**Kick-off: self-driving snow blower for rental**

Our customer rents winter equipment to housing estates, hotels and car parks. They lack people for night clearing, so they want a tracked robot that drives itself and carries a detachable two-stage snow head. We plan 3,000 a year.

Renters are untrained. They will hit posts, feed the machine stones and leave it outside in salt slush.

**Work**
- Clears a path at least 500 mm wide, in fresh snow up to 250 mm deep.
- Throws at least 8 m, to any side within 180°.
- Travels at 0.5 m/s or faster and works on 30 % ramps, up and down.
- Crosses 20 mm door sills with the head carried clear.
- Runs 1.5 h at a mean demand of 920 W.

**Size and mass**
- At most 1,200 mm long, 850 mm wide and 900 mm high in any working position, to pass gates and the customer's van racks.
- At most 120 kg.

**Must fit**
- The fleet's battery: 36 V, 38.4 Ah, 10 kg, 178 × 152 × 248 mm, with its plug on top.
- The fleet's salt carts: a 25 mm square drawbar held by an 8 mm upright pin.

**Loads**
- Tow point: 800 N rearward.
- Each lifting handle: 400 N upward.
- Front bumper: 800 N rearward.

**Environment**
- Down to −20 °C. Electrical equipment to IP45 (IEC 60529).

**Safety and upkeep**
- An emergency stop, and a stop on frontal contact, that both work without software.
- A jammed auger is put right on site within ten minutes, with hand tools at most.
- One person takes the head off or puts it on with no more than one hand tool.

# The design

### What ramps and renters ask

The mass budget is 103.5 kg, and the housing can hold about 5 kg of snow. On a 30 % ramp gravity takes 108.5 × 9.81 × 0.287 = 305 N. With a tenth of the weight for rolling drag, the tracks must give about 410 N. The rental loads are harsher: posts, lifting by one end, and stones in the auger. They decide the bumper, the handles and the weak link in the auger drive.

### Base and head share their length

The battery stands at the rear to balance the head. A head kept wholly ahead of its coupling is the simpler layout. Here, however, the head's motors reach some 145 mm behind the coupling, into a bay in the base's nose. Side by side, the two would make 1,067 + 145 = 1,212 mm, which is over the limit. The bay costs room in the hull, so a bulkhead behind it carries the drivers, computer and main board.

### Tracks, drives and their shafts

Each track is 118 mm wide with its axles 366 mm apart, so ground pressure is 1,015 N / (2 × 0.366 × 0.118 m²) = 12 kPa. The rubber is pressed round an aramid cord ply that takes the pull. Ten-tooth sprockets have a pitch radius of 97 mm. The ramp then needs 410 × 0.097 / 2 = 20 N m a side. A 300 W motor on a 45:1 reducer gives 40 N m rated and 90 N m peak. At 64 rpm the robot does 0.65 m/s.

A sprocket hung on the reducer alone would sit 91 mm outside the hull wall that holds it. At peak pull that puts 927 N × 0.091 m = 84 N m on the output bearings. So the shaft gets a second bearing in an outer beam. There are no road wheels. That keeps ice traps out, but the belt can bow on humps.

### A head that floats, lifts and comes off

The head swings on a cross-shaft low in the nose. A 1,500 N screw actuator pulls 120 mm above it, giving 180 N m with the head down and about 150 N m at the full 18°. Head, carrier and snow need an estimated 80 N m. Held rigidly, the head would unload the tracks at every ridge, so the rod's pin lies in 14 mm slots and the head can ride up 6.5° on its skids.

Four pins with tapered noses carry the head, and two sliding keyhole plates lock them. Off the base, the head stands on skids and runners at pin height. Bolts would need tools and a second pair of hands.

### One motor throws and gathers

The impeller's vane tips turn at 1,300 rpm on a 109 mm radius, so they move at 14.8 m/s. A direct motor would need 11 N m for 1,500 W. At the same 90 mm diameter it would be about three times as long, 330 mm, and run through the bulkhead. A 3:1 toothed belt lets a 110 mm motor do it at 3,900 rpm. In front, a two-start worm and 20-tooth bronze wheel turn the augers at 130 rpm.

At full depth and 0.5 m/s, snow of 100 kg/m³ arrives at 0.594 × 0.25 × 0.5 × 100 = 7.4 kg/s. Bringing it to tip speed takes 7.4 × 14.8 × 0.109 = 12 N m, above the 10.5 N m rated, and the augers come on top. So the robot must slow down at full depth, and more so in denser snow.

Each auger half hangs on a pin grooved to 4.3 mm. Two sections of 14.5 mm² at a 10 mm radius, at about 240 MPa in shear, part at 70 N m. That should spare the flights; whether the wheel's bronze teeth bear both pins' 140 N m is to be worked out.

### Aiming the snow

The chute turns through 200° on an acetal ring gear, which hardly swells in melt water. A worm gear motor of 1.8 N m and a 5:1 mesh give 8 N m after losses. A motor on the deflector would need leads across the turning joint. Instead, a winch on the deck pulls the deflector down by a Bowden cable, and a spring lifts it.

### Steel inside, mouldings outside

Hull and housing are laser-cut, folded and welded steel, mostly 2 to 4 mm thick, powder coated. The bulkhead, the handles' corner brackets and the augers' spokes and flights are S355. The worm case is die-cast and then bored. At 3,000 a year the covers justify moulds: ASA, mostly 3 mm thick, with draft and rounded inner corners. Most seams lean 3° where the mould halves shut on each other. A few edges that stand square on a neighbour keep 0.5 to 1.5° and need hardened shut-off faces.

The bumper is one bent 16 × 30 × 2 mm aluminium tube with a contact strip bonded round it.

### Power, leads and stopping

Motors, drivers, cameras, satellite antennas, computer and actuator are bought, mostly sealed to between IP65 and IP67. The hull has drain holes, so each unit keeps out water for itself. The two boards sit under gasketed covers. A 60 W pad warms the battery.

Four leads with one locking plug feed the head, with a loop of slack in the bay for the lift. The stop switch and the contact strip's relay are in series with the main contactor's coil. Either one cuts tracks and blower without a processor, and the track brakes close.

### Building and mending

The hull is welded and coated, then takes drives, electronics, carrier, tracks, battery and shells. Gear case, impeller and augers slide into the housing from the front as one unit. The belt goes on through a hatch behind the drum. The battery cover comes off with two screws. Shear pins are held by spring clips and reached over the fence, through a gap of about 120 mm.

### Check against the brief

- **Path and depth:** met in size, for 500 and 250 mm. The intake is 594 mm wide inside and its roof is 303 mm above the ground. Whether snow packs in the fence's gaps of some 35 mm is to be tested.
- **Throw of 8 m:** to be tested. **Aim:** met, 200°.
- **Speed:** met for travel, 0.65 m/s against 0.5. Missed when clearing the full depth, at over 12 N m against 10.5: that takes a stronger blower drive, or the buyer's consent to a slower pace, which is still to be asked.
- **30 % ramps:** met for drive torque; grip on ice is to be tested. Missed nose-down with the head lifted. The centre of mass is then only some 20 mm behind the front axle, by estimate. At a height of about 200 mm, a 10 % slope tips the robot onto the head's parking runners. It must descend in reverse or with the head down. This comes from the short layout, and stays open. A base lengthened behind its drives, and ballast in its tail, must put the centre of mass well over 0.3 × 200 = 60 mm behind that axle, because braking and snow in the head tip the robot further forward. Whether the 109 mm and 13 kg still free are enough is to be worked out.
- **20 mm sills:** missed in part. At full lift there are 26 mm under the head's belly plate and runners, so it clears the sill by 6 mm on new studs, and by 3 mm on studs worn down to the rubber. A belly plate carried back to the coupling would leave 22 mm, and touch the sill once the studs are worn. So the plate ends 15 mm ahead of the coupling plate, and the drum's side walls are cut off at that corner. But once the sill is more than some 20 mm behind the front axle, the robot tips forward on it and the parking runners touch the ground. Besides the better balance this takes idlers on springs, so that the belt bows over the sill while its wheels stay on the ground. Both are to be tried on a sill.
- **1.5 h:** not shown. Nominal capacity gives 36 × 38.4 / 920 = 1.5 h, with no reserve, and a cold or aged pack holds less. The brief sets both demand and pack, so the buyer must allow a lower mean demand or a change of pack. Cold running is to be tested.
- **Length:** met, 1,067 mm, or 1,091 mm with the head at its lowest, of 1,200. **Width:** met, 731 mm of 850. **Height:** met, 778 mm of 900 with head and deflector raised.
- **Mass:** met on the 103.5 kg budget. The parts now add up to about 107 kg, still under 120.
- **Battery and drawbar:** met. The well is 180 × 154 mm inside, for a pack of 178 × 152; the hitch is a 26 mm socket with an M8 pin.
- **Tow point, 800 N:** to be tested. A 180 × 54 × 4 mm plate spreads the load over the 3 mm rear wall.
- **Handles, 400 N:** to be tested. With all of it at the rear end, the bracket sees 400 × 63 / 96 mm³ = 263 MPa at its screw holes, against 355. The 3 mm front tray is the less certain end; its bending, and that of the hull wall behind both, is to be worked out.
- **Bumper, 800 N:** missed in the lift. The tube holds, at 800 × 655 / 4 / 812 mm³ = 161 MPa against 240. But the push tilts the head up until its slots run out, and the actuator then takes about 2.2 kN from the lowered head, and more from a lifted one, against a rating of 1.5 kN. Its static hold is to be tested. The lift needs an actuator, pins and lugs rated to hold this push at full lift, a load still to be worked out.
- **−20 °C, salt slush and IP45:** to be tested, the slush above all on the zinc-plated shafts, yokes and screws.
- **Stops without software:** met for the stop switch, by the wiring. For frontal contact, met only where something touches the strip, 421 to 453 mm above the ground with the head down. Missed for lower obstacles, which only the cameras can see. The head needs low contact stops in series with the strip's relay, which also work while it is lifted and are to be tried in packed snow. With the head off, a cap closes the strip's loop and nothing stops the base on contact, so it needs a strip of its own.
- **Jam within ten minutes:** no tool is needed for the pin; the time is to be tested.
- **Head change:** met. Two latches, one plug, and one M5 screw in the plug's cover. The latch tabs lie in a gap some 35 mm wide beside the tracks, so reaching them in winter gloves is to be tested.

### Before release

The model that follows has none of these changes yet, and they hold up its release.

design.py (build123d, millimetres) builds the pieces and their assembly, and ends with product, the parts list, where each made piece names the folder of its shop programs. Its other words: bodies: what moves as one, the first standing still; joins: how the copies of a body hold; joints: a tree, each at 0 in the pose drawn; stops: copies that meet at the end of a range; loops: pins that close a linkage; couples: gears, screws, belts and cables; rolls: how it runs on the floor; springs: their two ends; cables: drawn only; order: each copy with the way it comes from, and how far; show: about six seconds of the product at work; along: threaded on before the wire is fixed; yearly: how many are made in a year; spec: the ratings, loads, sizes and flows of such a product; drives: what moves each axis; tools: tool points with their payload. Part 1 of 6:

FILE: design.py
"""Tracked robotic snow blower: a skid-steered base with a detachable two-stage snow head.

x is to the robot's right, y forward, z up; y = 0 at the sprocket axis.
Outlines are lists of corners; a third number is that corner's radius.
"""
import math
from functools import cache

from build123d import *


SIDES = (1, -1)  # right, left
RIGHT, LEFT, AHEAD, BACK, UP, DOWN = (1, 0, 0), (-1, 0, 0), (0, 1, 0), (0, -1, 0), (0, 0, 1), (0, 0, -1)
WALL = 3  # moulded shells
CLEAR = {3: 3.4, 4: 4.5, 5: 5.5, 6: 6.6, 8: 9, 10: 11}  # clearance holes, ISO 273
SEAM = 0.6  # between neighbouring shells
WELD_NUT = {4: (7, 3.5), 5: (9, 4.2), 6: (10, 5), 8: (14, 6.5)}  # DIN 928, behind sheet that is thinner than its screw: across, high
STANDOFF_STUD, THIN_NUT_T, M6_WASHER, WAVE_WASHER = {3: 6, 4: 5, 5: 8, 8: 10}, 3, (6.4, 12, 1.6), (5.3, 10, 0.5)
LIMITER, LIMITER_HOLE = (5.3, 8, 4), 7.92  # knurled sleeves that take a screw's clamping force past a plastic wall
BOND = 0.1  # glue line
ROOT_R = 1.2  # where moulded walls meet and there is no room for half a wall
SCAR = 0.5  # room for a gate's scar at the edge of a lens
RELIEF_W, RELIEF = 8, 0.8  # a pocket that clears the gate's vestige on the piece that lies against it
SHUT_OFF = 3  # degrees by which an edge leans where a mould's halves shut on each other

# Running gear; z is measured from the axles
AXLE_Z = 115
TRACK_X, TRACK_W = 224, 118
TRACK_PITCH, SPROCKET_TEETH, TRACK_LUGS = 61, 10, 22
PITCH_R = TRACK_PITCH * SPROCKET_TEETH / math.tau
CORD_W, CORD_T, CORD_DEPTH = 110, 1.2, 2.5  # aramid cords on the pitch line carry the pull
CORD_LEDGE = 1.5  # ledges of the mould hold the cords at their depth, and leave grooves
WHEEL_R = PITCH_R - CORD_DEPTH
WHEELBASE = TRACK_PITCH * (TRACK_LUGS - SPROCKET_TEETH) / 2
BAND, CLEAT_H, CLEAT_FOOT, CLEAT_TOP = 8.5, 9, 14, 8
CLEAT_NOTCHES_X, CLEAT_NOTCH, TREAD_RIBS_X, TREAD_RIB = (16, 38), (6, 2), range(14, 47, 8), (3, 0.8)  # notches and ribs: wide, high
LUG_H, LUG_FOOT, LUG_TOP, LUG_GAP = 20, 18, 8, 28.6  # the two rows are staggered, so that the mould can open
STUD_X, STUD_D, STUD_L, STUD_PILOT = 52, 4, 8, 3
RIM_W, SPROCKET_W, WEB = 28, 64, 4
NOTCH_R, NOTCH_WALL = WHEEL_R - LUG_H - 3, 3.2
TOOTH_WALL, TOOTH_WEB = 3.5, 3  # the web is thinner where the teeth stiffen it
SPROCKET_PCD, SPROCKET_SCREWS, FLANGE_D, FLANGE_T, CLAMP_RING_T = 56, 5, 76, 6, 2
BEAM_T, BEAM_H, INNER_BEAM_X, OUTER_BEAM_X = 4, 90, 188, 258  # the faces toward the wheels
BEAM_Y = (-408, 42)
BLOCK, BLOCK_Y = 30, (-130, -204)
BEAM_BOLT_HOLE, M10_WASHER = 12, (10.5, 20, 2)  # the outer beam finds its place on the sprocket's bearing, and is then bolted down
BEAM_WINDOWS = [(-84, 20), (sum(BLOCK_Y) / 2, 32), (-260, 70)]  # middle and length; the last lets a spanner at the tension screw
AXLE_SLOT, AXLE_SLOT_W = (-WHEELBASE - 10, -WHEELBASE + 26), 12.6  # slack enough to roll the track off
YOKE_T, YOKE_H, YOKE_Y = 5, 30, -258
PLATE_X, PLATE_T, PLATE_L, PLATE_H, PLATE_Y = 281, 2, 477, 99, -185
PLATE_SCREWS = [(y, z) for y in (-60, -313) for z in (-33, 33)]
B6004, B6202 = (20, 42, 12, 27), (15, 35, 11, 21.4)  # bore, outside, width, inner ring
HOUSING_D, HOUSING_PCD, HOUSING_FLANGE, HOUSING_BODY, HOUSING_H, HOUSING_LIP = 70, 59, 5, 49, 15, 36
IDLER_SPACER, IDLER_HUB_D, IDLER_LIP, IDLER_SEAT = 12, 41, 32.6, 34.92
AXLE_SOCKET, AXLE_PILOT = (6, 7), (6.1, 9.5)  # a hexagon key holds the idler's axle against its nut: across, deep
DRIVE_D, DRIVE_X, DRIVE_PILOT, DRIVE_PCD, DRIVE_RATIO = 92, (4, 24, 78), 50, 70, 45  # brake, motor and reducer begin
SHAFT_X, KEY_W, KEYWAY_W, KEY_SEAT, KEY_TOP = 102, 6, 6.1, 3.5, 12.8  # DIN 6885 key for a 20 shaft
KEY_L, SHORT_KEY_L, CENTRE_DEPTH, END_FLOAT = 28, 14, 2.6, 0.5

# Hull
HULL_T, HULL_X, HULL_TOP_X, HULL_TOP_Z = 3, 130, 146, 292  # inner face below, outer face above
HULL_SIDE = [(-458, 66, 4), (-105, 66, 20), (-85, 52, 20), (103, 52, 8), (107, 78, 20), (97, 105, 20), (60, 218, 6), (24, 218, 4), (24, HULL_TOP_Z, 4),
             (-335, HULL_TOP_Z, 4), (-340, 328, 5), (-370, 328, 5), (-375, HULL_TOP_Z, 4), (-458, HULL_TOP_Z, 4)]
FLOOR_Z, REAR_Y, BAY_Z, BULKHEAD_Y, BULKHEAD_T = 85, -455, 166, -151, 4  # inner faces
FLOOR_LINE = [(2, BAY_Z - 1.5), (30, BAY_Z - 1.5), (52, 136), (52, 57.5), (-80, 57.5), (-104, FLOOR_Z - 1.5), (REAR_Y - 1.5, FLOOR_Z - 1.5), (REAR_Y - 1.5, HULL_TOP_Z)]
BULKHEAD = [(HULL_X, FLOOR_Z), (HULL_X, 234), (143, 254), (143, HULL_TOP_Z), (141, 355, 10), (125, 372, 40), (60, 389, 200)]
BAY_SCREWS, BAY_WALL_SCREWS = [(-100, 20), (100, 20)], [(-100, 180), (100, 180)]
DRAINS, DRAIN_D = [(0, -20), (-120, -165), (120, -165)], 8  # melt water leaves the hull; all that is electric in it is sealed
BATTERY, BATTERY_Y, WELL_T, WELL_H, HEATER = (178, 152, 248), -334, 2, 70, (160, 100)
BATTERY_PAD, PADS_Y = (166, 16, 3), 61  # the battery is clamped between rubber strips, which take its weight off the heater
CLAMP_X, CLAMP_Y, CLAMP_T, CLAMP_ROD_L = 101, -311.5, 5, 275
RECEIVER, RECEIVER_Y, RECEIVER_RIM = (220, 320, 12), -270, 4
RECEIVER_SCREWS = [(x, RECEIVER_Y + y) for x in (-101, 101) for y in (-140, 140)]
HITCH, HITCH_WALL, HITCH_Z, HITCH_Y = 32, 3, 138, -531
HITCH_PIN_AT, HITCH_PIN_L = (0, -500), 40  # it goes in from below
HITCH_PLATE, HITCH_PLATE_T = (-90, 90, 116, 170), 4  # spreads the drawbar's load

# Electrics: (width, height, depth), then middle on the wall that carries it
DRIVER, DRIVERS_AT = (96, 60, 32), [(64, 128), (-64, 128)]
COMPUTER, COMPUTER_AT = (84, 84, 40), (76, 262)
CONVERTER, CONVERTER_AT = (64, 52, 28), (76, 244.5)
CONTACTOR, CONTACTOR_AT = (44, 52, 36), (-76, 244.5)
FUSE, FUSE_AT = (60, 38, 30), (0, 208)
MONITOR, MONITOR_AT = (64, 34, 24), (-42, 428)
SPLICE, SPLICE_AT = (40, 20, 14), (-44, 352)
EAR, EAR_T = 6, 2  # each case has two screw ears, this far outside its width
BOARD, BOARD_T, BOARD_R, BOARD_HOLES, BOARD_SCREW_HOLE, BOARD_LIFT = (110, 70), 1.6, 3, (100, 60), 3.2, 8
BOARD_ROOM, BOARD_BOX, BOX_WALL, GASKET_T, GASKET_GAP = 18, (122, 82), 2.5, 3, 2  # the foam is squeezed by a third
BOX_ROOF, PLUG_ROWS, ENTRY_L, ENTRY_W = BOARD_LIFT + BOARD_T + BOARD_ROOM, (26, -26), 88, 12
MAIN_COLUMNS, HEAD_COLUMNS = range(-36, 37, 18), (-30, 0, 30)
MAIN_BOARD_AT, HEAD_BOARD_AT, INVERTER_AT = (-62, 280), (-66, 342), (60, 340)
MAIN_PLUGS = dict(zip(("supply", "stop", "contactor", "lights", "beacon", "head", "drivers", "battery", "computer", "lift"), ((x, y) for y in PLUG_ROWS for x in MAIN_COLUMNS)))
HEAD_PLUGS = dict(zip(("lamps", "edge", "inverter", "supply", "chute", "winch"), ((x, y) for y in PLUG_ROWS for x in HEAD_COLUMNS)))
BULKHEAD_WAYS = [(0, 101), (0, 150), (-60, 212), (50, 196)]  # motor leads, sensor leads, head lead, actuator lead
WAY_D, SMALL_WAY_D = 24, 14
LOOM_WAYS, LOOM_WAY_D = [(118, 338), (-118, 338)], 18  # leads of the pods and light strips

# Carrier and lift
PIVOT, PIVOT_D, PIVOT_TAP, PITCH_RANGE = (91, 80), 16, 22, 18
PIVOT_PLAY = 1  # end play of the welded carrier between its spacers
POST_X, POST_T, COUPLING_Y = 105, 20, 109
POST = [(74, 62, 14), (COUPLING_Y, 62, 8), (COUPLING_Y, 226, 4), (99, 238, 10), (99, 262, 12), (72, 262, 12), (72, 236, 10), (77, 226, 10), (77, 100, 10), (74, 92, 10)]
ROLLER_AT, ROLLER_D, ROLLER_L = (85.5, 249), 18, 14  # upper link stubs; the snow head does not use them
PINS_Z, PIN_D, PIN_NECK, PIN_L, PIN_STUD, PIN_PLAY = (110, 205), 16, 11, 25, 16, 0.8
BRIDGE_Y, BRIDGE_T, BRIDGE_Z = 93, 10, (182, 222)
ROD_EYE, REAR_EYE, EYE_W, EYE_PIN, EYE_LUG_T, EYE_REACH = (66, 200), (-129, 200), 20, 6, 6, 18
FLOAT, PITCH_DROP = 14, 4  # slots at the rod's eye let the head ride 6.5 degrees up on its skids; the rod lets it this far down
ACTUATOR_SHUT, ACTUATOR_TUBE, ACTUATOR_OFFSET = 155, 33, 38
BUSH16, BUSH20 = (16, 22, 20, 28, 3), (20, 24, 14, 30, 3)  # bore, outside, length, flange, its thickness
PIVOT_SPACER = (16.2, 24, HULL_X - POST_X - POST_T / 2 - BUSH16[4] - PIVOT_PLAY / 2)

# Body shells
SHELL_X, SHELL_Z, SHELL_TAIL, SHELL_CORNER, SHELL_DRAFT, SHELL_BEVEL = 149.8, 256, -499, 75, 0.55, 13
CREST, CROWN_ALONG, CROWN_ACROSS = (15, 406), 2050, 440
NOSE = [(28, 440), (33, 287), (74, 256), (82, 200), (200, 200), (200, 440)]
ARCH_PLAN, ARCH_Z, ARCH_LEAN = [(-140, 44), (-82, -24), (82, -24), (140, 44), (140, 200), (-140, 200)], 380, 38
BAY_MOUTH = [(141, 200), (133, 350, 10), (108, ARCH_Z, 20)]
COVER_Y = (-419, -245)
COVER_EDGE = [(-230, 460), (-230, 350), (-298, 341, 6), (-310, 315, 6), (-394, 310, 6), (-402, 320, 4), (COVER_Y[0], 320), (COVER_Y[0] - 5, 460)]
COVER_SCREW, COVER_RECESS, COVER_RECESS_DEPTH = (-355, 321), [(-388, 314, 3), (-322, 315, 3), (-314, 330, 3), (-388, 326.5, 3)], 1
SKIRT = [(200, 236), (62, 236), (22, SHELL_Z), (-423, SHELL_Z), (-427, 296), (-560, 296), (-560, 100), (200, 100)]
SPINE_H, SPINE, COVER_SPINE = 1.4, [(96, -58), (52, -140), (50, COVER_Y[1] + 4)], [(50, COVER_Y[1] - 5, 2), (33, COVER_Y[0] + 4, 2)]
EYEBROW = [(127, -112, 4), (127, -236, 4), (98, -232, 8), (90, -196, 12)]
STRIP, STRIP_Z = [(136.5, 16, 1.5), (144.5, 16, 1.5), (144.5, -86, 1.5), (136.5, -72, 1.5)], (369.5, 382)
BEACON, BEACON_Y, BEACON_TOP = [(17, -15, 3), (17, 15, 3), (8, 27, 3), (-8, 27, 3), (-17, 15, 3), (-17, -15, 3), (-8, -27, 3), (8, -27, 3)], -192, 411
STOP_Y, STOP_Z, STOP_W, STOP_L, STOP_TRAVEL = -461, 337, 62, 66, 4
FINGER_Y, FINGER_Z, PADDLE_SKIRT, PADDLE_SCREWS = -481, 309, 9, [(-16, 0), (16, 0)]  # a finger pulls the paddle up again from the recess behind it
POD_Z, POD_X, POD_TOP = 280, 237, 351
POD_PLAN = [(140, 31), (POD_X, -38), (POD_X, -199), (193, -201), (140, -162)]
POD_SCREW, POD_SCREW_Z, POD_CAMERA, POD_LAMP, POD_VENT = (172, -122), 335, (-81, 307), (-120, 307), (-138, 307)
MAST, MAST_Z, MAST_TOP, MAST_PCD, ANTENNA_TOP = (198, -156), 348, 448, 39, 516
TRAY_T, TRAY_SCREWS, CORNER_SCREWS = 3, [(-20, 265), (-130, 265)], [(-362, 282), (-386, 282)]
HANDLE_WAY = 11  # plugged holes let the corner screws and their driver through the handle
HANDLE_X, HANDLE_W, HANDLE_H, HANDLE_Y, HANDLE_SLOPE = 215, 25, 40, (-397, -160), 4
CORNER_Z, CORNER_T, WHIP, WHIP_TOP = 300, 4, (166, -376), 512
FASCIA = [(120, 110, 12), (160, 240, 25), (229, 257, 5), (229, 304, 6)]
FASCIA_Y, FASCIA_FLAT, FASCIA_SHELF_X = (-526, -398), 104, (160, 198)
TAIL_PANEL = [(92, 118, 10), (101, 235, 40), (101, 290, 6)]
TAIL_OPENING = [(86, 121, 6), (88, 203, 6), (60, 203, 6), (60, 282, 6)]
TAIL_SCREWS = [(x, z) for x in (-74, 74) for z in (213, 276)]
TAIL_CAMERA_Z, TAIL_LIGHT_Z, PORTS, PORT_DEPTH, DOOR_CATCH = 260, 226, [(-54, 146), (54, 146), (-54, 178)], 14, (0, 182)
DOOR, PORT_RECESS, MAGNET = [(88, 121, 8), (92, 178, 10), (74, 203, 10)], [(76, 128, 8), (76, 196, 8)], (8, 6)
TAIL_BEZEL, TAIL_WING = [(58, 209, 12), (58, 284, 12)], [(108, 135, 2), (133, 244, 8), (116, 284, 6), (108, 284, 2)]
TAIL_LAMP = [(142, 262, 3), (203, 272, 3), (203, 289, 3), (132, 289, 3)]

# Snow head: housing
HEAD_X, HEAD_T, WRAP_T = 297, 3, 2  # inner face of the side walls
WRAP_Y, ROOF_Z = 223, 304
WRAP_LINE = [(292, 16), (WRAP_Y, 42), (WRAP_Y, 205), (402, ROOF_Z), (455, ROOF_Z)]
SIDE_EAR_Y, SIDE_EAR_TOP = (368, 408), 396  # it rises through the hood behind the bumper's upright
HEAD_SIDE = [(WRAP_Y - 1, 12, 2), (400, 12, 30), (440, 28, 15), (457, 52, 15), (457, 342, 5), (SIDE_EAR_Y[1], 342, 3), (SIDE_EAR_Y[1], SIDE_EAR_TOP, 6), (SIDE_EAR_Y[0], SIDE_EAR_TOP, 6),
             (SIDE_EAR_Y[0], 317, 3), (252, 224, 10), (WRAP_Y - 1, 208, 2)]
AUGER, AUGER_R, FLIGHT_R, FLIGHT_T, FLIGHT_NOTCHES = (335, 122), 105, 72, 4, 7
AUGER_TUBE, AUGER_TUBE_X, SPOKES_X, SPOKE_T, SHEAR_X = (25.4, 2.4), (37, 275), (48, 262), 4, 205
AUGER_SHAFT_X = HEAD_X - 2.5  # the end bushes slide back on it while the rotors go into the housing
WORM_MODULE, WORM_STARTS, WORM_D, WHEEL_TEETH, WHEEL_W, WORM_L, WORM_HUB = 3, 2, 32, 20, 28, 38, 12
LEAD_ANGLE = math.asin(WORM_STARTS * WORM_MODULE / WORM_D)
WORM_LEAD = math.pi * WORM_D * math.tan(LEAD_ANGLE)
WORM_CENTRES = round((WORM_D + WHEEL_TEETH * WORM_MODULE / math.cos(LEAD_ANGLE)) / 2, 1)
WHEEL_BACKLASH, WHEEL_D, WHEEL_RIM, WHEEL_HUB_D, TIP_CLEARANCE = 0.5, 69, 20, 34, 0.75
THROAT = WORM_D / 2 - WORM_MODULE  # the radius with which the wheel's rim wraps the worm
IMPELLER_Z = AUGER[1] + WORM_CENTRES
CASE_FLANGE, CASE_WALL, CASE_HUB_X, CASE_NOSE = 5, 4, 36, -66.5
CASE_OUTLINE = [(-22, -54, 20), (22, -54, 20), (54, -22, 20), (54, 70, 10), (38, 85, 10), (-52, 85, 10), (-65, 72, 8), (-65, 14, 12), (-54, -22, 20)]  # about the auger's axis
CASE_SCREWS, STAY_HOLES = [(0, -48), (46, -16), (46, 22), (-46, -16)], [(34, 78), (-46, 78)]
CASE_DOWELS, DOWEL_D, DOWEL_SEAT, CASE_PLUG, CASE_PLUG_X = [(26, -40), (-6, 78)], 4, 3.97, (0, 50), 30  # the dowels are tight in the right half
DOWEL_SLIP, DOWEL_FLOAT = 4.02, 0.5  # the left half slips on by a hole, and by a slot that gives this much each way along the dowels' line
DRUM_R, DRUM_Y, DRUM_BOX_X, DRUM_BACK_T, DECK_Z, BELLY_Z = 113, (142, 220), 129, 4, 296, 14
BELLY_REAR, BELLY_RISE = 128, 6  # the belly ends here and the drum's sides rise behind it, so that the lifted head clears a sill
RAMP_Z, RUNNER, RUNNER_T = 196, [(150, BELLY_Z - 2), (150, 7, 2), (158, 2, 4), (206, 2, 20), (230, 7, 2), (230, BELLY_Z - 2)], 6
IMPELLER_R, VANES, VANE_Y, HUB_Y, HUB_D, HUB_BORE = 110, 4, (148, 217), (159.5, 216), 36, 20.05
IMPELLER_SHAFT_Y, HUB_PIN_Y, SHAFT_SPACER = (117, 262, 374), 202, 5.5  # rear end, step, front end
COUPLING_T, COUPLING_BOLTS = 4, [(s * x, z) for s in SIDES for x, z in ((70, 44), (104, 250))]
PULLEY_TEETH, BELT_PITCH, BELT_W, BELT_Y, BELT_TEETH = (24, 72), 5, 15, 126.5, 115  # HTD 5M
BELT_CENTRES, BELT_WAY, BELT_SETTING = 163, 63.5, (-3, 1.5)  # the motor slides in slots to tension the belt
BLOWER_D, BLOWER_L, BLOWER_PCD = 90, 110, 70
PULLEY_HATCH, PULLEY_COVER_D, PULLEY_COVER_T, PULLEY_COVER_PCD = 124, 146, 1.5, 136
GUARD_R, GUARD_T = 66, 1.5  # round the belt
LATCH_T, LATCH_TRAVEL, LATCH_GUIDES_Z, LATCH_TAB_Z = 4, 14, (140, 174), 150
LATCH_GUIDE, LATCH_SHOULDER = 5, 4.7  # a wave washer under each guide screw's head holds the latch up or down
SCRAPER_X, SCRAPER_T, SCRAPER_W, SCRAPER_HOLE = (-230, -80, 80, 230), 4, 52, 16
SCRAPER_BEVEL, SCRAPER_LAND = 30, 1
END_BUSH_PCD, INSERT_H, INSERT_WALL, INSERT_PEGS = 44, 6.8, 2.2, [(276, 80), (276, 165), (385, 240)]
PEG_D, PEG_HOLES = 4.3, (4.5, 5.5, 5.5)  # the first peg locates the insert; the others leave it room to shrink and grow
INSERT = [(255, 44, 4), (322, 44, 4), (371, 103, 10), (431, 271, 4), (375, 271, 10), (255, 177, 12)]
SIDE_TRIM = [(338, 46, 2), (445, 46, 6), (448, 262, 3), (440, 262, 3), (381, 98, 10)]
FENCE_Z, FENCE_D, FENCE_T, FENCE_Y, FENCE_BEND, FENCE_SCREWS = (51, 94, 136, 176), 6, 5, (438, 508), 50, [(428, 58), (428, 102), (428, 170)]
SKID, SKID_T, SKID_SCREWS = [(278, 2, 10), (366, 2, 20), (412, 26, 6), (400, 43, 5), (266, 43, 12), (264, 18, 12)], 18, [(327, 24), (354, 24)]
SKID_SETTING = 5  # slots let the skids down as they wear

# Snow head: covers and bumper
HOOD_X, HOOD_TOP, BROW_Y, BROW_Z, HOOD_KNEE = 303.3, 403, 475, 306, (150, 279, 304)
HOOD_SEAM = [(420, 0), (420, 226), (162, 284)]  # at the height of the knee
HOOD_EDGE = [(180, 121), (375, 274), (458, 276), (468, BROW_Z), (560, BROW_Z), (560, 60), (180, 60)]
BROW_LAMP = [(122, 343, 4), (238, 343, 2), (205, 368, 5), (122, 368, 4)]
NOSE_Z, NOSE_SCREW_X = 357, 60
CHEEK_REAR, CHEEK_CORNERS = 138, [(195, 139), (304, 213)]
GRIP = [(200, 178, 6), (286, 150, 6), (286, 212, 6), (200, 250, 6)]
GRIP_SLOT = [(202, 164, 4), (282, 216, 4), (270, 232, 4), (196, 196, 4)]
GRIP_WAY = [(205, 167, 4), (277, 214, 2), (235, 214, 4), (205, 199.5, 4)]  # on through the pocket's roof, clear of its floor and side
CHEEK_TOP = ((150, 270, 303), (0.46, -0.04, 1))
CHEEK_SCREWS = [(220, 192), (266, 176)]
BOX_X, BOX_Y, BOX_TOP = 148, (287, 442), 408
TOOL_Y, TOOL_Z, TOOL_L, CLIP_X, CLIP_SCREW_Y = 409, 436, 504, 97, 427
TOOL_SHAFT, TOOL_GRIP = 19, 30
BUMPER_Z, BUMPER_Y, RAIL, RAIL_BEND, EDGE_W, EDGE_H = 437, (334, 535), (16, 30, 2), 84, 30, 32
UPRIGHT_T, RAIL_SCREWS_Y, BUMPER_CAP_L, GUARD_SCREWS_X = 15, (348, 384), 14, (-60, 60)
UPRIGHT_SCREWS, EAR_SCREWS = ([(y, z) for y in (377, 397)] for z in (310, 385))
UPRIGHT = [(364, 304, 4), (387, 294, 6), (410, 304, 4), (410, 453, 6), (BUMPER_Y[0], 453, 6), (BUMPER_Y[0], 421, 6), (364, 402, 10)]
UPRIGHT_CAP, UPRIGHT_Y = [(-17.5, 304, 3), (0, 297, 4), (17.5, 304, 3), (17.5, 419, 3), (-17.5, 419, 3)], 387
MOTOR_COVER_X, MOTOR_COVER_Y, MOTOR_COVER_TOP, MOTOR_COVER_SCREWS = 123, (-34, 143), 367, [(-76, 4), (8, 70)]
SOCKET_AT, SOCKET_D, BOOT_Z = (-4, 4), 30, 36
DECK_COVER, DECK_COVER_H, DECK_COVER_SCREWS = [(50, 147, 8), (158, 147, 8), (158, 281, 8), (50, 281, 8)], 16, [(x, y) for x in (66, 142) for y in (163, 265)]
BOX_LABEL = [(-104, 316, 6), (104, 316, 6), (104, 380, 6), (-104, 380, 6)]

# Chute; in its own frame x is the way it throws
CHUTE_AT, CHUTE_TURN, CHUTE_RANGE, THROAT_R = (-55, 176), 5, (-10, 190), 58
GEAR_MODULE, RING_TEETH, PINION_TEETH, GEAR_W, GEAR_BACKLASH, SLIDE_T = 2, 90, 18, 8, 0.35, 1.5
DECK_TOP = DECK_Z + HEAD_T
RING_Z, RING_TOP, RING_HUB_R, RING_PLAY, RETAINER_R = DECK_TOP + SLIDE_T, 313, 83, 0.9, 98
RETAINER_SCREWS = [(105, a) for a in (40, 150, 240, 305)]
STOP_PEG_R, STOP_PEG_D, STOP_NOSE, STOP_LEAD = 91, 8, (96, 12), 8.5  # the chute homes against pegs two degrees beyond its range
CHUTE_BOLT_R, COLLAR_BOLTS, DIVERTER_BOLTS, COLLAR_TOP, COLLAR_FLANGE = 73, (105, 155, 205, 255), (-35, 35), 352, 3.5
MESH_ROOM = 0.3  # for the ring's float and growth
PINION_AT = (CHUTE_AT[0], CHUTE_AT[1] - GEAR_MODULE * (RING_TEETH + PINION_TEETH) / 2 - MESH_ROOM)
WINCH_AT, WINCH_R, SHEATH_STOP = (-97, 56), 9, (-18, 40)
NIPPLE_AT, NIPPLE_D, WIRE_SLIT = (6.6, 0), 4, 2  # the cable's end drops into the winch drum, its wire through a slit
GEAR_MOTOR_HOLES = [(x, y) for x in (-15, 15) for y in (-35, -19)]
CHUTE_R, CHUTE_STRAIGHT, CHUTE_LEAN, HINGE_Z, CHUTE_SCREW_Z = 60, 600, 60, 642, 336
CHUTE_GATE_Z, RING_GATE = 319, (CHUTE_BOLT_R, 0)
CHUTE_FRONT = [(8, 300), (10, 385, 30), (18, 412, 60), (125, 636), (125, 720), (400, 720), (400, 300)]
CHUTE_TRIM = [(-17, 372, 3), (17, 372, 3), (17, 570, 6), (8, 588, 3), (-8, 588, 3), (-17, 570, 6)]
DEFLECTOR_L, DEFLECTOR_W, DEFLECTOR_DEPTH, DEFLECTOR_RANGE = 116, 134, 60, (-5, 50)
HINGE_W, HINGE_LEAF, HINGE_T, HINGE_AXIS, HINGE_HOLES = 50, 25, 1.5, 3, (16, 16)
SPRING_ENDS, SPRING_Z, SPRING_D, SPRING_WIRE, SPRING_COILS, SPRING_FREE = (20, 86), 30, 13, 1.5, 24, 58
CABLE_EYE, CABLE_ANCHOR = (44, -32), (56, 533)


# Features. Each acts on the BuildPart that is open. Across "x" corners are (y, z), across "y" (x, z), across "z" (x, y).

ADD, CUT, KEEP = Mode.ADD, Mode.SUBTRACT, Mode.INTERSECT
WAY = {"x": Vector(1, 0, 0), "y": Vector(0, 1, 0), "z": Vector(0, 0, 1)}


def tan(degrees):
    return math.tan(math.radians(degrees))


def polar(r, degrees, about=(0, 0)):
    return about[0] + r * math.cos(math.radians(degrees)), about[1] + r * math.sin(math.radians(degrees))


def circle_of(count, pcd, first=0, about=(0, 0)):
    return [polar(pcd / 2, first + 360 * k / count, about) for k in range(count)]


def spot(axis, level, p):
    return Vector(*{"x": (level, p[0], p[1]), "y": (p[0], level, p[1]), "z": (p[0], p[1], level)}[axis])


def rect(u0, u1, v0, v1, r=0):
    return [(u0, v0, r), (u1, v0, r), (u1, v1, r), (u0, v1, r)]


def centred(w, h, r=0, about=(0, 0)):
    return rect(about[0] - w / 2, about[0] + w / 2, about[1] - h / 2, about[1] + h / 2, r)


def flipped(corners, side=-1):
    return [(side * p[0], *p[1:]) for p in corners]


def whole(half):
    return [*half, *flipped(half)[::-1]]


def shifted(corners, du, dv):
    return [(p[0] + du, p[1] + dv, *p[2:]) for p in corners]


def bends_of(corners):
    """Each corner with the directions in and out, the angle turned there, and its radius."""
    points = [Vector(*p[:2]) for p in corners]
    for k, p in enumerate(points):
        a, b = (p - points[k - 1]).normalized(), (points[(k + 1) % len(points)] - p).normalized()
        yield p, a, b, math.atan2(a.cross(b).Z, a.dot(b)), corners[k][2] if len(corners[k]) > 2 else 0


def inset(corners, by):
    """The outline moved inward."""
    hand = math.copysign(1, sum(turn for *_, turn, _ in bends_of(corners)))
    out = []
    for p, a, b, turn, r in bends_of(corners):
        q = p + Vector(-a.Y - b.Y, a.X + b.X) * (hand * by / (1 + a.dot(b)))
        out.append((q.X, q.Y, r and max(r - by * math.copysign(1, turn * hand), 0.4)))
    return out


def outline(axis, level, corners):
    """A sketch face from corners."""
    arcs = []
    for p, a, b, turn, r in bends_of(corners):
        reach = r * abs(math.tan(turn / 2))
        middle = p + (b - a).normalized() * (r / math.cos(turn / 2) - r) if reach else p
        arcs.append([spot(axis, level, tuple(q)) for q in (p - a * reach, middle, p + b * reach)])
    edges = []
    for arc, after in zip(arcs, arcs[1:] + arcs[:1]):
        if (arc[2] - arc[0]).length > 1e-6:
            edges.append(Edge.make_three_point_arc(*arc))
        if (after[0] - arc[2]).length > 1e-6:
            edges.append(Edge.make_line(arc[2], after[0]))
    return Face(Wire(edges))


def prism(axis, start, end, corners, draft=0):
    """An outline extruded from start to end; with draft (degrees) it narrows on the way."""
    face = outline(axis, start, corners)
    if not draft:
        return Solid.extrude(face, WAY[axis] * (end - start))
    loft = Solid.make_loft([face.outer_wire(), outline(axis, end, inset(corners, abs(end - start) * tan(draft))).outer_wire()], True)
    flat = lambda side: side.geom_type == GeomType.BSPLINE and side.is_planar
    return Solid(Shell([Face(Wire.make_polygon([edge @ 0 for edge in side.outer_wire().order_edges()])) if flat(side) else side for side in loft.faces()]))


def pad(axis, start, end, corners, draft=0, mode=ADD):
    add(prism(axis, start, end, corners, draft), mode=mode)


def pocket(axis, start, end, corners, draft=0):
    pad(axis, start, end, corners, draft, CUT)


def rod(axis, start, end, d, at=(0, 0), draft=0):
    base, length = Plane(spot(axis, start, at), z_dir=WAY[axis] * (end - start)), abs(end - start)
    return Solid.make_cone(d / 2, d / 2 - length * tan(draft), length, base) if draft else Solid.make_cylinder(d / 2, length, base)


def boss(axis, start, end, d, spots=((0, 0),), draft=0, mode=ADD):
    add([rod(axis, start, end, d, p, draft) for p in spots], mode=mode)


def holes(axis, start, end, d, spots=((0, 0),), draft=0):
    boss(axis, start, end, d, spots, draft, CUT)


def slot(a, b, width):
    """Corners of a round-ended slot between two centres."""
    along = (Vector(*b) - Vector(*a)).normalized() * (width / 2)
    across = Vector(-along.Y, along.X)
    return [(*tuple(p)[:2], width / 2) for p in (Vector(*a) - along - across, Vector(*b) + along - across, Vector(*b) + along + across, Vector(*a) - along + across)]


def turned(profile, mode=ADD, degrees=360):
    """Revolves corners (radius, z) about z."""
    revolve(outline("y", 0, profile), Axis.Z, degrees, mode=mode)


def stepped(steps, chamfer_by=0.5, bore=0):
    """The profile of a shaft: steps are (diameter, from, to); both ends are chamfered."""
    rim = [(d / 2, z) for d, *ends in steps for z in ends]
    (r0, z0), (r1, z1), c = rim[0], rim[-1], chamfer_by
    return [(bore / 2, z0), (r0 - c, z0), (r0, z0 + c), *rim[1:-1], (r1, z1 - c), (r1 - c, z1), (bore / 2, z1)]


def folded(axis, start, end, line, thickness, radius=None):
    """Sheet bent along a middle line, with one inside radius."""
    radius, faces = radius or thickness, {1: [], -1: []}
    for k, (p, a, b, turn, _) in enumerate(bends_of(line)):
        a, b, turn = (b, b, 0) if k == 0 else (a, a, 0) if k == len(line) - 1 else (a, b, turn)
        for side, corners in faces.items():
            q = p + Vector(-a.Y - b.Y, a.X + b.X) * (side * thickness / 2 / (1 + a.dot(b)))
            corners.append((q.X, q.Y, turn and radius + thickness * (turn * side < 0)))
    pad(axis, start, end, faces[1] + faces[-1][::-1])


def behind(point, normal, reach=1500):
    """All that lies behind a plane."""
    return Plane(point, z_dir=normal).location * Solid.make_box(2 * reach, 2 * reach, reach, Plane((-reach, -reach, -reach)))


def faceted(planes, radius, depth):
    """A body bounded by planes (point, outward normal) with its edges rounded; depth gives the same body that far under its skin."""
    solid = Solid.make_box(2400, 2400, 2400, Plane((-1200, -1200, -1200)))
    for point, normal in planes:
        solid = solid.split(Plane(point, z_dir=normal).offset(-radius), Keep.BOTTOM)
    return solid.offset_3d([], radius - depth, kind=Kind.ARC)


def both_sides(planes):
    return [((s * p[0], *p[1:]), (s * n[0], *n[1:])) for p, n in planes for s in SIDES]


def walls(plan, level, draft):
    """The planes of drafted walls that stand on a clockwise plan."""
    return [((p.X, p.Y, level), (-b.Y, b.X, tan(draft))) for p, _, b, *_ in bends_of(plan)]


def shell_of(body, wall=WALL):
    add(body(0))
    add(body(wall), mode=CUT)


def rounded(solid, radius, axis, level):
    """A solid whose edges are rounded where they lie at one level."""
    return solid.fillet(radius, edges_at(solid, axis, level))


def edges_at(shape, axis, level):
    return shape.edges().filter_by(lambda edge: all(abs((edge @ t).dot(WAY[axis]) - level) < 1e-3 for t in (0, 0.5, 1)))


def upright_edges(shape):
    return shape.edges().filter_by(lambda edge: abs((edge % 0.5).Z) > 0.9)


def patch(body, outer, inner, region):
    """The part of a skin, between two depths, that lies in a region."""
    add(region)
    add(body(outer), mode=KEEP)
    add(body(inner), mode=CUT)


def left_hand(part):
    with BuildPart() as other:
        add(part.mirror(Plane.YZ))
    return other.part


def gear_face(module, teeth, backlash, helix=0.0):
    """Involute teeth, 20 degrees, the first on +x; helix in radians."""
    pitch_r = module * teeth / math.cos(helix) / 2
    pressure = math.atan(tan(20) / math.cos(helix))
    base_r, tip_r, root_r = pitch_r * math.cos(pressure), pitch_r + module, pitch_r - 1.25 * module
    involute = lambda angle: math.tan(angle) - angle
    half = lambda r: math.degrees(math.pi / 2 / teeth - backlash / 2 / pitch_r + involute(pressure) - involute(math.acos(min(base_r / r, 1))))
    radii = [max(base_r, root_r) + (tip_r - max(base_r, root_r)) * f for f in (0, 0.15, 0.4, 0.7, 1)]
    edges, step = [], 360 / teeth
    for k in range(teeth):
        for side in SIDES:
            edges.append(Edge.make_spline([Vector(*polar(r, k * step + side * half(r))) for r in radii]))
            if base_r > root_r:
                edges.append(Edge.make_line(*(polar(r, k * step + side * half(r)) for r in (root_r, base_r))))
        edges.append(Edge.make_three_point_arc(*(polar(tip_r, k * step + f * half(tip_r)) for f in (-1, 0, 1))))
        edges.append(Edge.make_three_point_arc(*(polar(root_r, k * step + a) for a in (half(root_r), step / 2, step - half(root_r)))))
    return Face(Wire(edges))


def centre_hole(end, into):
    """For the lathe's tailstock."""
    holes("z", end, end + into * CENTRE_DEPTH, 2 * CENTRE_DEPTH * tan(30) + 0.02, draft=30)


def keyway(middle, length):
    """A DIN 6885 seat in a 20 shaft along z, open to +x."""
    pocket("x", 10 - KEY_SEAT, 11, slot((0, middle - (length - KEY_W) / 2), (0, middle + (length - KEY_W) / 2), KEY_W))


def hub_bore(start, end):
    """A 20 bore along z with its DIN 6885 keyway toward +x."""
    holes("z", start, end, 20)
    pocket("z", start, end, rect(0, KEY_TOP, -KEYWAY_W / 2, KEYWAY_W / 2))


def at(point, way=(0, 0, 1), x=None):
    """A place whose z points along way."""
    return Plane(point, z_dir=way, x_dir=x).location


def xyz(place, *point):
    return [round(v, 2) for v in (place * Pos(*point)).position] if point else [round(v, 2) for v in place.position]


def way_of(place, *direction):
    return list((place * Pos(*direction)).position - place.position)


def on(axis, level, spots, sign=1):
    """Places on a face across an axis, looking along it."""
    return [at(spot(axis, level, p), WAY[axis] * sign) for p in spots]


def on_sides(level, spots, sign=1):
    """Places on the right face, then on the left, looking outward."""
    return [place for s in SIDES for place in on("x", s * level, spots, s * sign)]


# Standard parts

@cache
def make_screw(kind, d, length):
    """Button head ISO 7380, socket cap ISO 4762, hexagon ISO 4017 or pan-head tapping screw."""
    with BuildPart() as screw:
        tip = 0.4 * d if kind == "tapping" else 0.6
        turned([(0, -length), (d / 2 - tip, -length), (d / 2, -length + tip * (2 if kind == "tapping" else 1)), (d / 2, 0), (0, 0)])
        if kind == "hex":
            across, high = {5: (8, 3.5), 6: (10, 4), 8: (13, 5.3), 10: (16, 6.4)}[d]
            pad("z", 0, high, circle_of(6, across / math.cos(math.pi / 6)))
        else:
            head, high = {"button": ({6: 10.5, 8: 14}.get(d, 1.9 * d), 0.55 * d), "cap": (1.5 * d + 1, d), "tapping": (1.9 * d, 0.8 * d)}[kind]
            turned([(0, 0), (head / 2, 0), (head / 2, high, 0.5 if kind == "cap" else 0.42 * d), (0, high)])
            pocket("z", 0.45 * high, high, circle_of(6, (0.95 if kind == "cap" else 0.7) * d))
    return screw.part


@cache
def make_nut(d, lock=True):
    """ISO 10511 with a nylon insert, or plain ISO 4032."""
    across, high, top = {3: (5.5, 2.4, 4), 4: (7, 3.2, 5), 5: (8, 4.7, 6.2), 6: (10, 5.2, 7), 8: (13, 6.8, 9.2), 12: (18, 10.8, 14.4)}[d]
    with BuildPart() as nut:
        pad("z", 0, high, circle_of(6, across / math.cos(math.pi / 6)))
        if lock:
            boss("z", high, top, 0.92 * across, draft=18)
        holes("z", 0, top, d)
    return nut.part


def make_thin_nut():
    with BuildPart() as nut:
        pad("z", 0, THIN_NUT_T, circle_of(6, 10 / math.cos(math.pi / 6)))
        holes("z", 0, THIN_NUT_T, 6)
    return nut.part


def make_weld_nut(d):
    across, high = WELD_NUT[d]
    with BuildPart() as nut:
        pad("z", 0, high, centred(across, across, 0.5))
        holes("z", 0, high, d)
    return nut.part


def make_set_screw():
    with BuildPart() as screw:
        turned([(0, -10), (1.9, -10), (2.5, -9.4), (2.5, 0), (0, 0)])
        pocket("z", -3.9, 0, circle_of(6, 2.9))
    return screw.part


def make_thumb_screw():
    """DIN 464, M8."""
    with BuildPart() as screw:
        turned(stepped([(8, -HITCH_PIN_L, 0), (16, 0, 12), (30, 12, 18)], 0.8))
    return screw.part


def make_ribbed_bolt():
    """A cup head M5 x 16 whose ribbed neck bites into its hole, so that only the nut needs a tool."""
    with BuildPart() as bolt:
        turned([(0, -16), (1.9, -16), (2.5, -15.4), (2.5, -3), (CLEAR[5] / 2, -2.7), (CLEAR[5] / 2, 0), (4.75, 0), (4.75, 2.2, 2), (0, 2.2)])
    return bolt.part


@cache
def make_pin(d, length):
    """A dowel or a threaded rod."""
    with BuildPart() as pin:
        turned(stepped([(d, 0, length)]))
    return pin.part


def make_blanking_plug():
    r = HANDLE_WAY / 2 + 0.09  # tight in its hole
    with BuildPart() as plug:
        turned([(0, -4), (r - 0.6, -4), (r, -3), (r, 0), (r + 1, 0), (r + 0.5, 0.6), (0, 0.6)])
    return plug.part


def make_case_plug():
    """DIN 908, M8 x 1."""
    with BuildPart() as plug:
        turned(stepped([(8, -8, 0), (12, 0, 3)]))
        pocket("z", -1, 3, circle_of(6, 4.6))
    return plug.part


@cache
def make_block(size, r=0):
    """A pad or a potted block on its base."""
    with BuildPart() as block:
        pad("z", 0, size[2], centred(*size[:2], r))
    return block.part


@cache
def make_ring(bore, outside, length):
    """A washer, sleeve, seal, insert or bearing ring."""
    with BuildPart() as ring:
        turned(rect(bore / 2, outside / 2, 0, length))
    return ring.part


def make_insert():
    with BuildPart() as insert:
        turned(rect(2.5, 3, -8, 0))
    return insert.part


def make_panel_nut(d):
    with BuildPart() as nut:
        pad("z", 0, 2.8, circle_of(6, d + (7 if d < 25 else 11)))
        holes("z", 0, 2.8, d)
    return nut.part


def make_inner_ring(size):
    return make_ring(size[0], size[3], size[2])


def make_outer_ring(size):
    return make_ring(size[3] + 0.6, size[1], size[2])


@cache
def make_standoff(d, length):
    """A hexagon standoff with a stud below and a tapped hole above."""
    with BuildPart() as standoff:
        pad("z", 0, length, circle_of(6, {3: 5.5, 4: 7, 5: 8, 8: 13}[d] / math.cos(math.pi / 6)))
        boss("z", 0, -STANDOFF_STUD[d], d)
        holes("z", length, length - min(2.4 * d, length - 1), d)
    return standoff.part


@cache
def make_bush(size):
    """A flanged sintered bronze bush, the flange below z = 0."""
    bore, outside, length, flange, thick = size
    with BuildPart() as bush:
        turned(stepped([(flange, -thick, 0), (outside, 0, length - thick)], 0.4, bore + 0.06))
    return bush.part


@cache
def make_key(length):
    with BuildPart() as key:
        pad("x", 10 - KEY_SEAT, 10 - KEY_SEAT + KEY_W, slot((0, (KEY_W - length) / 2), (0, (length - KEY_W) / 2), KEY_W))
    return key.part


@cache
def make_case(size):
    """A sealed electronics case on its base, with two screw ears and cooling grooves."""
    w, h, deep = size
    with BuildPart() as case:
        pad("z", 0, deep, centred(w, h, 3))
        pad("z", 0, EAR_T, centred(w + 4 * EAR, 14, 3))
        holes("z", 0, EAR_T, CLEAR[4], ears(size))
        if h > 50 and w > 50:
            add([prism("z", deep - 4, deep, centred(3, h, about=(k * 8, 0))) for k in range(-3, 4)], mode=CUT)
    return case.part


def ears(size, about=(0, 0)):
    return [(about[0] + s * (size[0] / 2 + EAR), about[1]) for s in SIDES]


@cache
def make_panel_unit(bezel, proud, barrel, deep):
    """A round camera, lamp, socket or button for a hole in a panel."""
    with BuildPart() as unit:
        turned([(0, -deep), (barrel / 2, -deep), (barrel / 2, 0), (bezel / 2, 0), (bezel / 2, proud, proud / 2), (barrel / 2 - 1, proud), (barrel / 2 - 2, proud - 1), (0, proud - 0.5)])
    return unit.part


@cache
def make_stereo_camera():
    with BuildPart() as camera:
        pad("z", 0, 2, slot((-32, 0), (32, 0), 36))
        pad("z", -17, 0, slot((-32, 0), (32, 0), 24))
        holes("z", 2, 1, 28, [(-32, 0), (32, 0)], 30)
        boss("z", 1, 2, 12, [(-32, 0), (32, 0)], 45)
    return camera.part


@cache
def make_cable_bush(hole, wall):
    with BuildPart() as bush:
        turned([(hole / 2 - 1, -wall), (hole / 2 - BOND, -wall), (hole / 2 - BOND, 0), (hole / 2 + 1.2, 0), (hole / 2 + 1.2, 1, 0.5), (hole / 2 - 1, 1, 0.8)])
    return bush.part


def make_grommet(wall):
    with BuildPart() as grommet:
        turned([(9, -2), (14, -2, 1), (14, 0), (WAY_D / 2, 0), (WAY_D / 2, wall), (13, wall), (12, wall + 2), (9, wall + 2)])
    return grommet.part

# Running gear, drawn for the right side with z = 0 at the axles

def round_the_track(count, phase=0.0):
    """Places on the track's inner face at even steps of its pitch line, z pointing out of the loop."""
    places, half_turn = [], math.pi * PITCH_R
    for k in range(count):
        run = (k + phase) * TRACK_PITCH * TRACK_LUGS / count
        lower, run = divmod(run, WHEELBASE + half_turn)
        angle = math.degrees(max(run - WHEELBASE, 0) / PITCH_R)
        place = Pos(0, min(run, WHEELBASE) - WHEELBASE / 2, 0) * Rot(-angle, 0, 0) * Pos(0, 0, WHEEL_R)
        places.append(Pos(0, -WHEELBASE / 2, 0) * Rot(180 * lower, 0, 0) * place)
    return places


def track_loop(r):
    return slot((-WHEELBASE, 0), (0, 0), 2 * r)


def make_track_cord():
    with BuildPart() as cord:
        pad("x", -CORD_W / 2, CORD_W / 2, track_loop(PITCH_R + CORD_T / 2))
        pocket("x", -CORD_W / 2, CORD_W / 2, track_loop(PITCH_R - CORD_T / 2))
    return cord.part


def lug_places():
    """The outer row of drive lugs, then the inner row; x points away from the track's middle."""
    return [place * Rot(0, 0, 180 * row) for row in (0, 1) for place in round_the_track(TRACK_LUGS, row / 2)]


def stud_places():
    return [place * Pos(x, 0, BAND + CLEAT_H) for place in round_the_track(2 * TRACK_LUGS) for x in (-STUD_X, STUD_X)]

def make_track(drilled=True):
    half, top = TRACK_W / 2, BAND + CLEAT_H
    with BuildPart() as cleat:
        pad("x", -half, half, whole([(CLEAT_FOOT / 2 + 0.5, BAND - 1.5), (CLEAT_TOP / 2, top)]))
        pad("y", -10, 10, whole([(half - 0.5, 0), (half - 0.5, BAND + 2), (half - 2.5, top + 1)]), mode=KEEP)
        notch = whole([(CLEAT_NOTCH[0] / 2, top), (1, top - CLEAT_NOTCH[1])])
        add([prism("y", -10, 10, shifted(notch, s * x, 0)) for x in CLEAT_NOTCHES_X for s in SIDES], mode=CUT)
    knob = prism("z", BAND - 1, top - 2, centred(16, 11), 12)
    with BuildPart() as lug:
        pad("x", LUG_GAP / 2, half - 2, whole([(LUG_FOOT / 2, 1), (LUG_TOP / 2, -LUG_H)]))
        pad("y", -10, 10, [(LUG_GAP / 2, 1), (LUG_GAP / 2 + 1, -LUG_H), (LUG_GAP / 2 + 14, -LUG_H), (half - 2, -1), (half - 2, 1)], mode=KEEP)
    with BuildPart() as track:
        pad("x", -half, half, track_loop(WHEEL_R + BAND))
        add([prism("x", s * x - TREAD_RIB[0] / 2, s * x + TREAD_RIB[0] / 2, track_loop(WHEEL_R + BAND + TREAD_RIB[1])) for x in TREAD_RIBS_X for s in SIDES])
        pocket("x", -half, half, track_loop(WHEEL_R))
        add(make_track_cord(), mode=CUT)
        add([place * prism("x", -half, half, rect(-CORD_LEDGE / 2, CORD_LEDGE / 2, -1, CORD_DEPTH - CORD_T / 4)) for place in round_the_track(TRACK_LUGS, 0.25)], mode=CUT)
        add([place * cleat.part for place in round_the_track(2 * TRACK_LUGS)] + [place * knob for place in round_the_track(2 * TRACK_LUGS, 0.5)]
            + [place * lug.part for place in lug_places()])
        if drilled:
            add([place * rod("z", 1, -STUD_L - 1.5, STUD_PILOT) for place in stud_places()], mode=CUT)
    return track.part


def make_stud():
    out = AXLE_Z - WHEEL_R - BAND - CLEAT_H
    with BuildPart() as stud:
        turned([(0, -STUD_L), (1, -STUD_L), (STUD_D / 2, 2 - STUD_L), (STUD_D / 2, 0), (3.3, 0), (3.3, 1.6), (1.4, 1.6), (1.2, out), (0, out)])
    return stud.part


def make_sprocket():
    half, rim, floor, root, corner = SPROCKET_W / 2, WHEEL_R - TOOTH_WALL, TOOTH_WEB / 2, ROOT_R, 1.5
    both = lambda flank: [*((r, -y, radius) for r, y, radius in flank), *flank[::-1]]
    notch = rounded(prism("z", floor, half + 1, both([(NOTCH_R, 6, corner), (rim, 12, corner)]), -0.7), root, "z", floor)
    notch_wall = prism("z", 0, half + 1, both([(NOTCH_R - NOTCH_WALL, 6 + NOTCH_WALL, corner + NOTCH_WALL), (rim + 1.5, 12 + NOTCH_WALL, 0)]), 0.7)
    mouth = rounded(prism("z", RIM_W / 2, half + 1, both([(WHEEL_R - 14, 7, 2), (WHEEL_R - 3, 12.6, 6), (WHEEL_R + 6, 12.6, 2)]), -0.7), corner, "z", RIM_W / 2)
    teeth = [Rot(0, 0, 90 + 360 * k / SPROCKET_TEETH) for k in range(SPROCKET_TEETH)]
    with BuildPart() as dish:
        boss("z", floor, half, 2 * rim, draft=-0.75)
        add([turn * notch_wall for turn in teeth], mode=CUT)
        fillet([edge for edge in upright_edges(dish) if math.hypot(edge.center().X, edge.center().Y) > rim - 1], corner)
        fillet(edges_at(dish, "z", floor), root)
    with BuildPart() as sprocket:
        boss("z", 0, half, 2 * WHEEL_R, draft=0.7)
        add([dish.part, *(turn * notch for turn in teeth)], mode=CUT)
        add([turn * mouth for turn in teeth], mode=CUT)
        turned([(0, 0), (NOTCH_R - 8, 0), (NOTCH_R - 8, floor), (FLANGE_D / 2 + 8, WEB / 2), (0, WEB / 2)])
        add(Rot(0, 0, 180 / SPROCKET_TEETH) * sprocket.part.mirror(Plane.XY))
        holes("z", -WEB, WEB, 25.3)
        holes("z", -WEB, WEB, CLEAR[6], circle_of(SPROCKET_SCREWS, SPROCKET_PCD))
    return sprocket.part


SHAFT_SHOULDER = OUTER_BEAM_X + BEAM_T - END_FLOAT
# The shaft has two supports: it slips into the reducer's hollow output, and has a ball bearing on the outer beam
SPROCKET_SHAFT = [(19.97, SHAFT_X, HULL_X + HULL_T), (25, HULL_X + HULL_T, SHAFT_SHOULDER), (20, SHAFT_SHOULDER, SHAFT_SHOULDER + B6004[2] + 1.5)]
DRIVE_KEY_X = SHAFT_X + KEY_L / 2


def make_sprocket_shaft():
    with BuildPart() as shaft:
        turned(stepped(SPROCKET_SHAFT, 1))
        centre_hole(SHAFT_X, 1)
        keyway(SHAFT_X, 2 * KEY_L)  # open at the end: the key lies in the reducer before the shaft comes in
    return shaft.part


def make_sprocket_flange():
    with BuildPart() as flange:
        boss("z", 0, FLANGE_T, FLANGE_D)
        holes("z", 0, FLANGE_T, 25.2)
        holes("z", 0, FLANGE_T, 6, circle_of(SPROCKET_SCREWS, SPROCKET_PCD))
    return flange.part


def make_clamp_ring():
    with BuildPart() as ring:
        turned(rect(SPROCKET_PCD / 2 - 9, SPROCKET_PCD / 2 + 9, 0, CLAMP_RING_T))
        holes("z", 0, CLAMP_RING_T, CLEAR[6], circle_of(SPROCKET_SCREWS, SPROCKET_PCD))
    return ring.part


HOUSING = [(HOUSING_D, 0, HOUSING_FLANGE), (HOUSING_BODY, HOUSING_FLANGE, HOUSING_H)]


def make_bearing_housing():
    with BuildPart() as housing:
        turned(stepped(HOUSING, 0.5, HOUSING_LIP))
        turned([(0, 0), (B6004[1] / 2 + 0.5, 0), (B6004[1] / 2, 0.5), (B6004[1] / 2, B6004[2]), (0, B6004[2])], CUT)
        holes("z", 0, HOUSING_FLANGE, CLEAR[4], circle_of(4, HOUSING_PCD))
    return housing.part


def make_idler(bored=True):
    half, hub, seat, lip = RIM_W / 2, IDLER_SPACER / 2 + B6202[2], IDLER_SEAT / 2, IDLER_LIP / 2
    bore = [(seat + 0.5, hub), (seat, hub - 0.5), (seat, IDLER_SPACER / 2)] if bored else [(seat - 0.3, hub), (seat - 0.5, IDLER_SPACER / 2)]
    with BuildPart() as idler:
        turned([(lip, 0), (WHEEL_R, 0), (WHEEL_R - 0.3, half, 1.5), (WHEEL_R - 3.7, half), (WHEEL_R - 4, WEB / 2, 1), (IDLER_HUB_D / 2, WEB / 2, 1),
                (IDLER_HUB_D / 2 - 0.3, hub), *bore, (lip + 0.1, IDLER_SPACER / 2)])
        add([Rot(0, 0, 36 * k) * prism("z", 0, half - 2, rect(IDLER_HUB_D / 2 - 1.5, WHEEL_R - 2, -1.2, 1.2), 1) for k in range(10)])
        mirror(about=Plane.XY)
    return idler.part


IDLER_BEARINGS_X = (TRACK_X - IDLER_SPACER / 2 - B6202[2], TRACK_X + IDLER_SPACER / 2)
YOKE_ARMS_X = (INNER_BEAM_X + 0.5, OUTER_BEAM_X - YOKE_T)
IDLER_AXLE = [(11.9, INNER_BEAM_X - 8, YOKE_ARMS_X[0] + YOKE_T), (20, YOKE_ARMS_X[0] + YOKE_T, IDLER_BEARINGS_X[0]), (15, IDLER_BEARINGS_X[0], YOKE_ARMS_X[1] - 1), (12, YOKE_ARMS_X[1] - 1, PLATE_X - 1)]


def make_idler_axle():
    end = IDLER_AXLE[-1][2]
    with BuildPart() as axle:
        turned(stepped(IDLER_AXLE, 1))
        holes("z", end, end - AXLE_PILOT[1], AXLE_PILOT[0])
        pocket("z", end, end - AXLE_SOCKET[1], circle_of(6, AXLE_SOCKET[0] / math.cos(math.pi / 6)))
    return axle.part


def make_yoke_arm():
    with BuildPart() as arm:
        pad("x", 0, YOKE_T, rect(-WHEELBASE - 14, YOKE_Y - YOKE_T, -YOKE_H / 2, YOKE_H / 2, 1))
        pocket("x", 0, YOKE_T, slot((-WHEELBASE - 30, 0), (-WHEELBASE - 0.3, 0), AXLE_SLOT_W))
    return arm.part


def make_yoke_bridge():
    with BuildPart() as bridge:
        pad("y", YOKE_Y - YOKE_T, YOKE_Y, rect(YOKE_ARMS_X[0] + 1, OUTER_BEAM_X - 1, -YOKE_H / 2, YOKE_H / 2, 1))
    return bridge.part


def beam(web_x, tip_x):
    """A channel with the way for the sprocket's shaft at the front and the idler's slot at the rear."""
    z = (BEAM_H - BEAM_T) / 2
    folded("y", *BEAM_Y, [(tip_x, -z), (web_x, -z), (web_x, z), (tip_x, z)], BEAM_T)
    through = ("x", web_x - BEAM_T, web_x + BEAM_T)
    holes(*through, HOUSING_LIP)
    pocket(*through, slot((AXLE_SLOT[0], 0), (AXLE_SLOT[1], 0), AXLE_SLOT_W))
    for middle, length in BEAM_WINDOWS:
        pocket(*through, centred(length, 44, 5, (middle, 0)))
    return through


def make_inner_beam():
    with BuildPart() as inner:
        through = beam(INNER_BEAM_X - BEAM_T / 2, HULL_X + HULL_T)
        holes(*through, 12.5, circle_of(4, DRIVE_PCD, 45))  # the way in for the reducer screws
    return inner.part
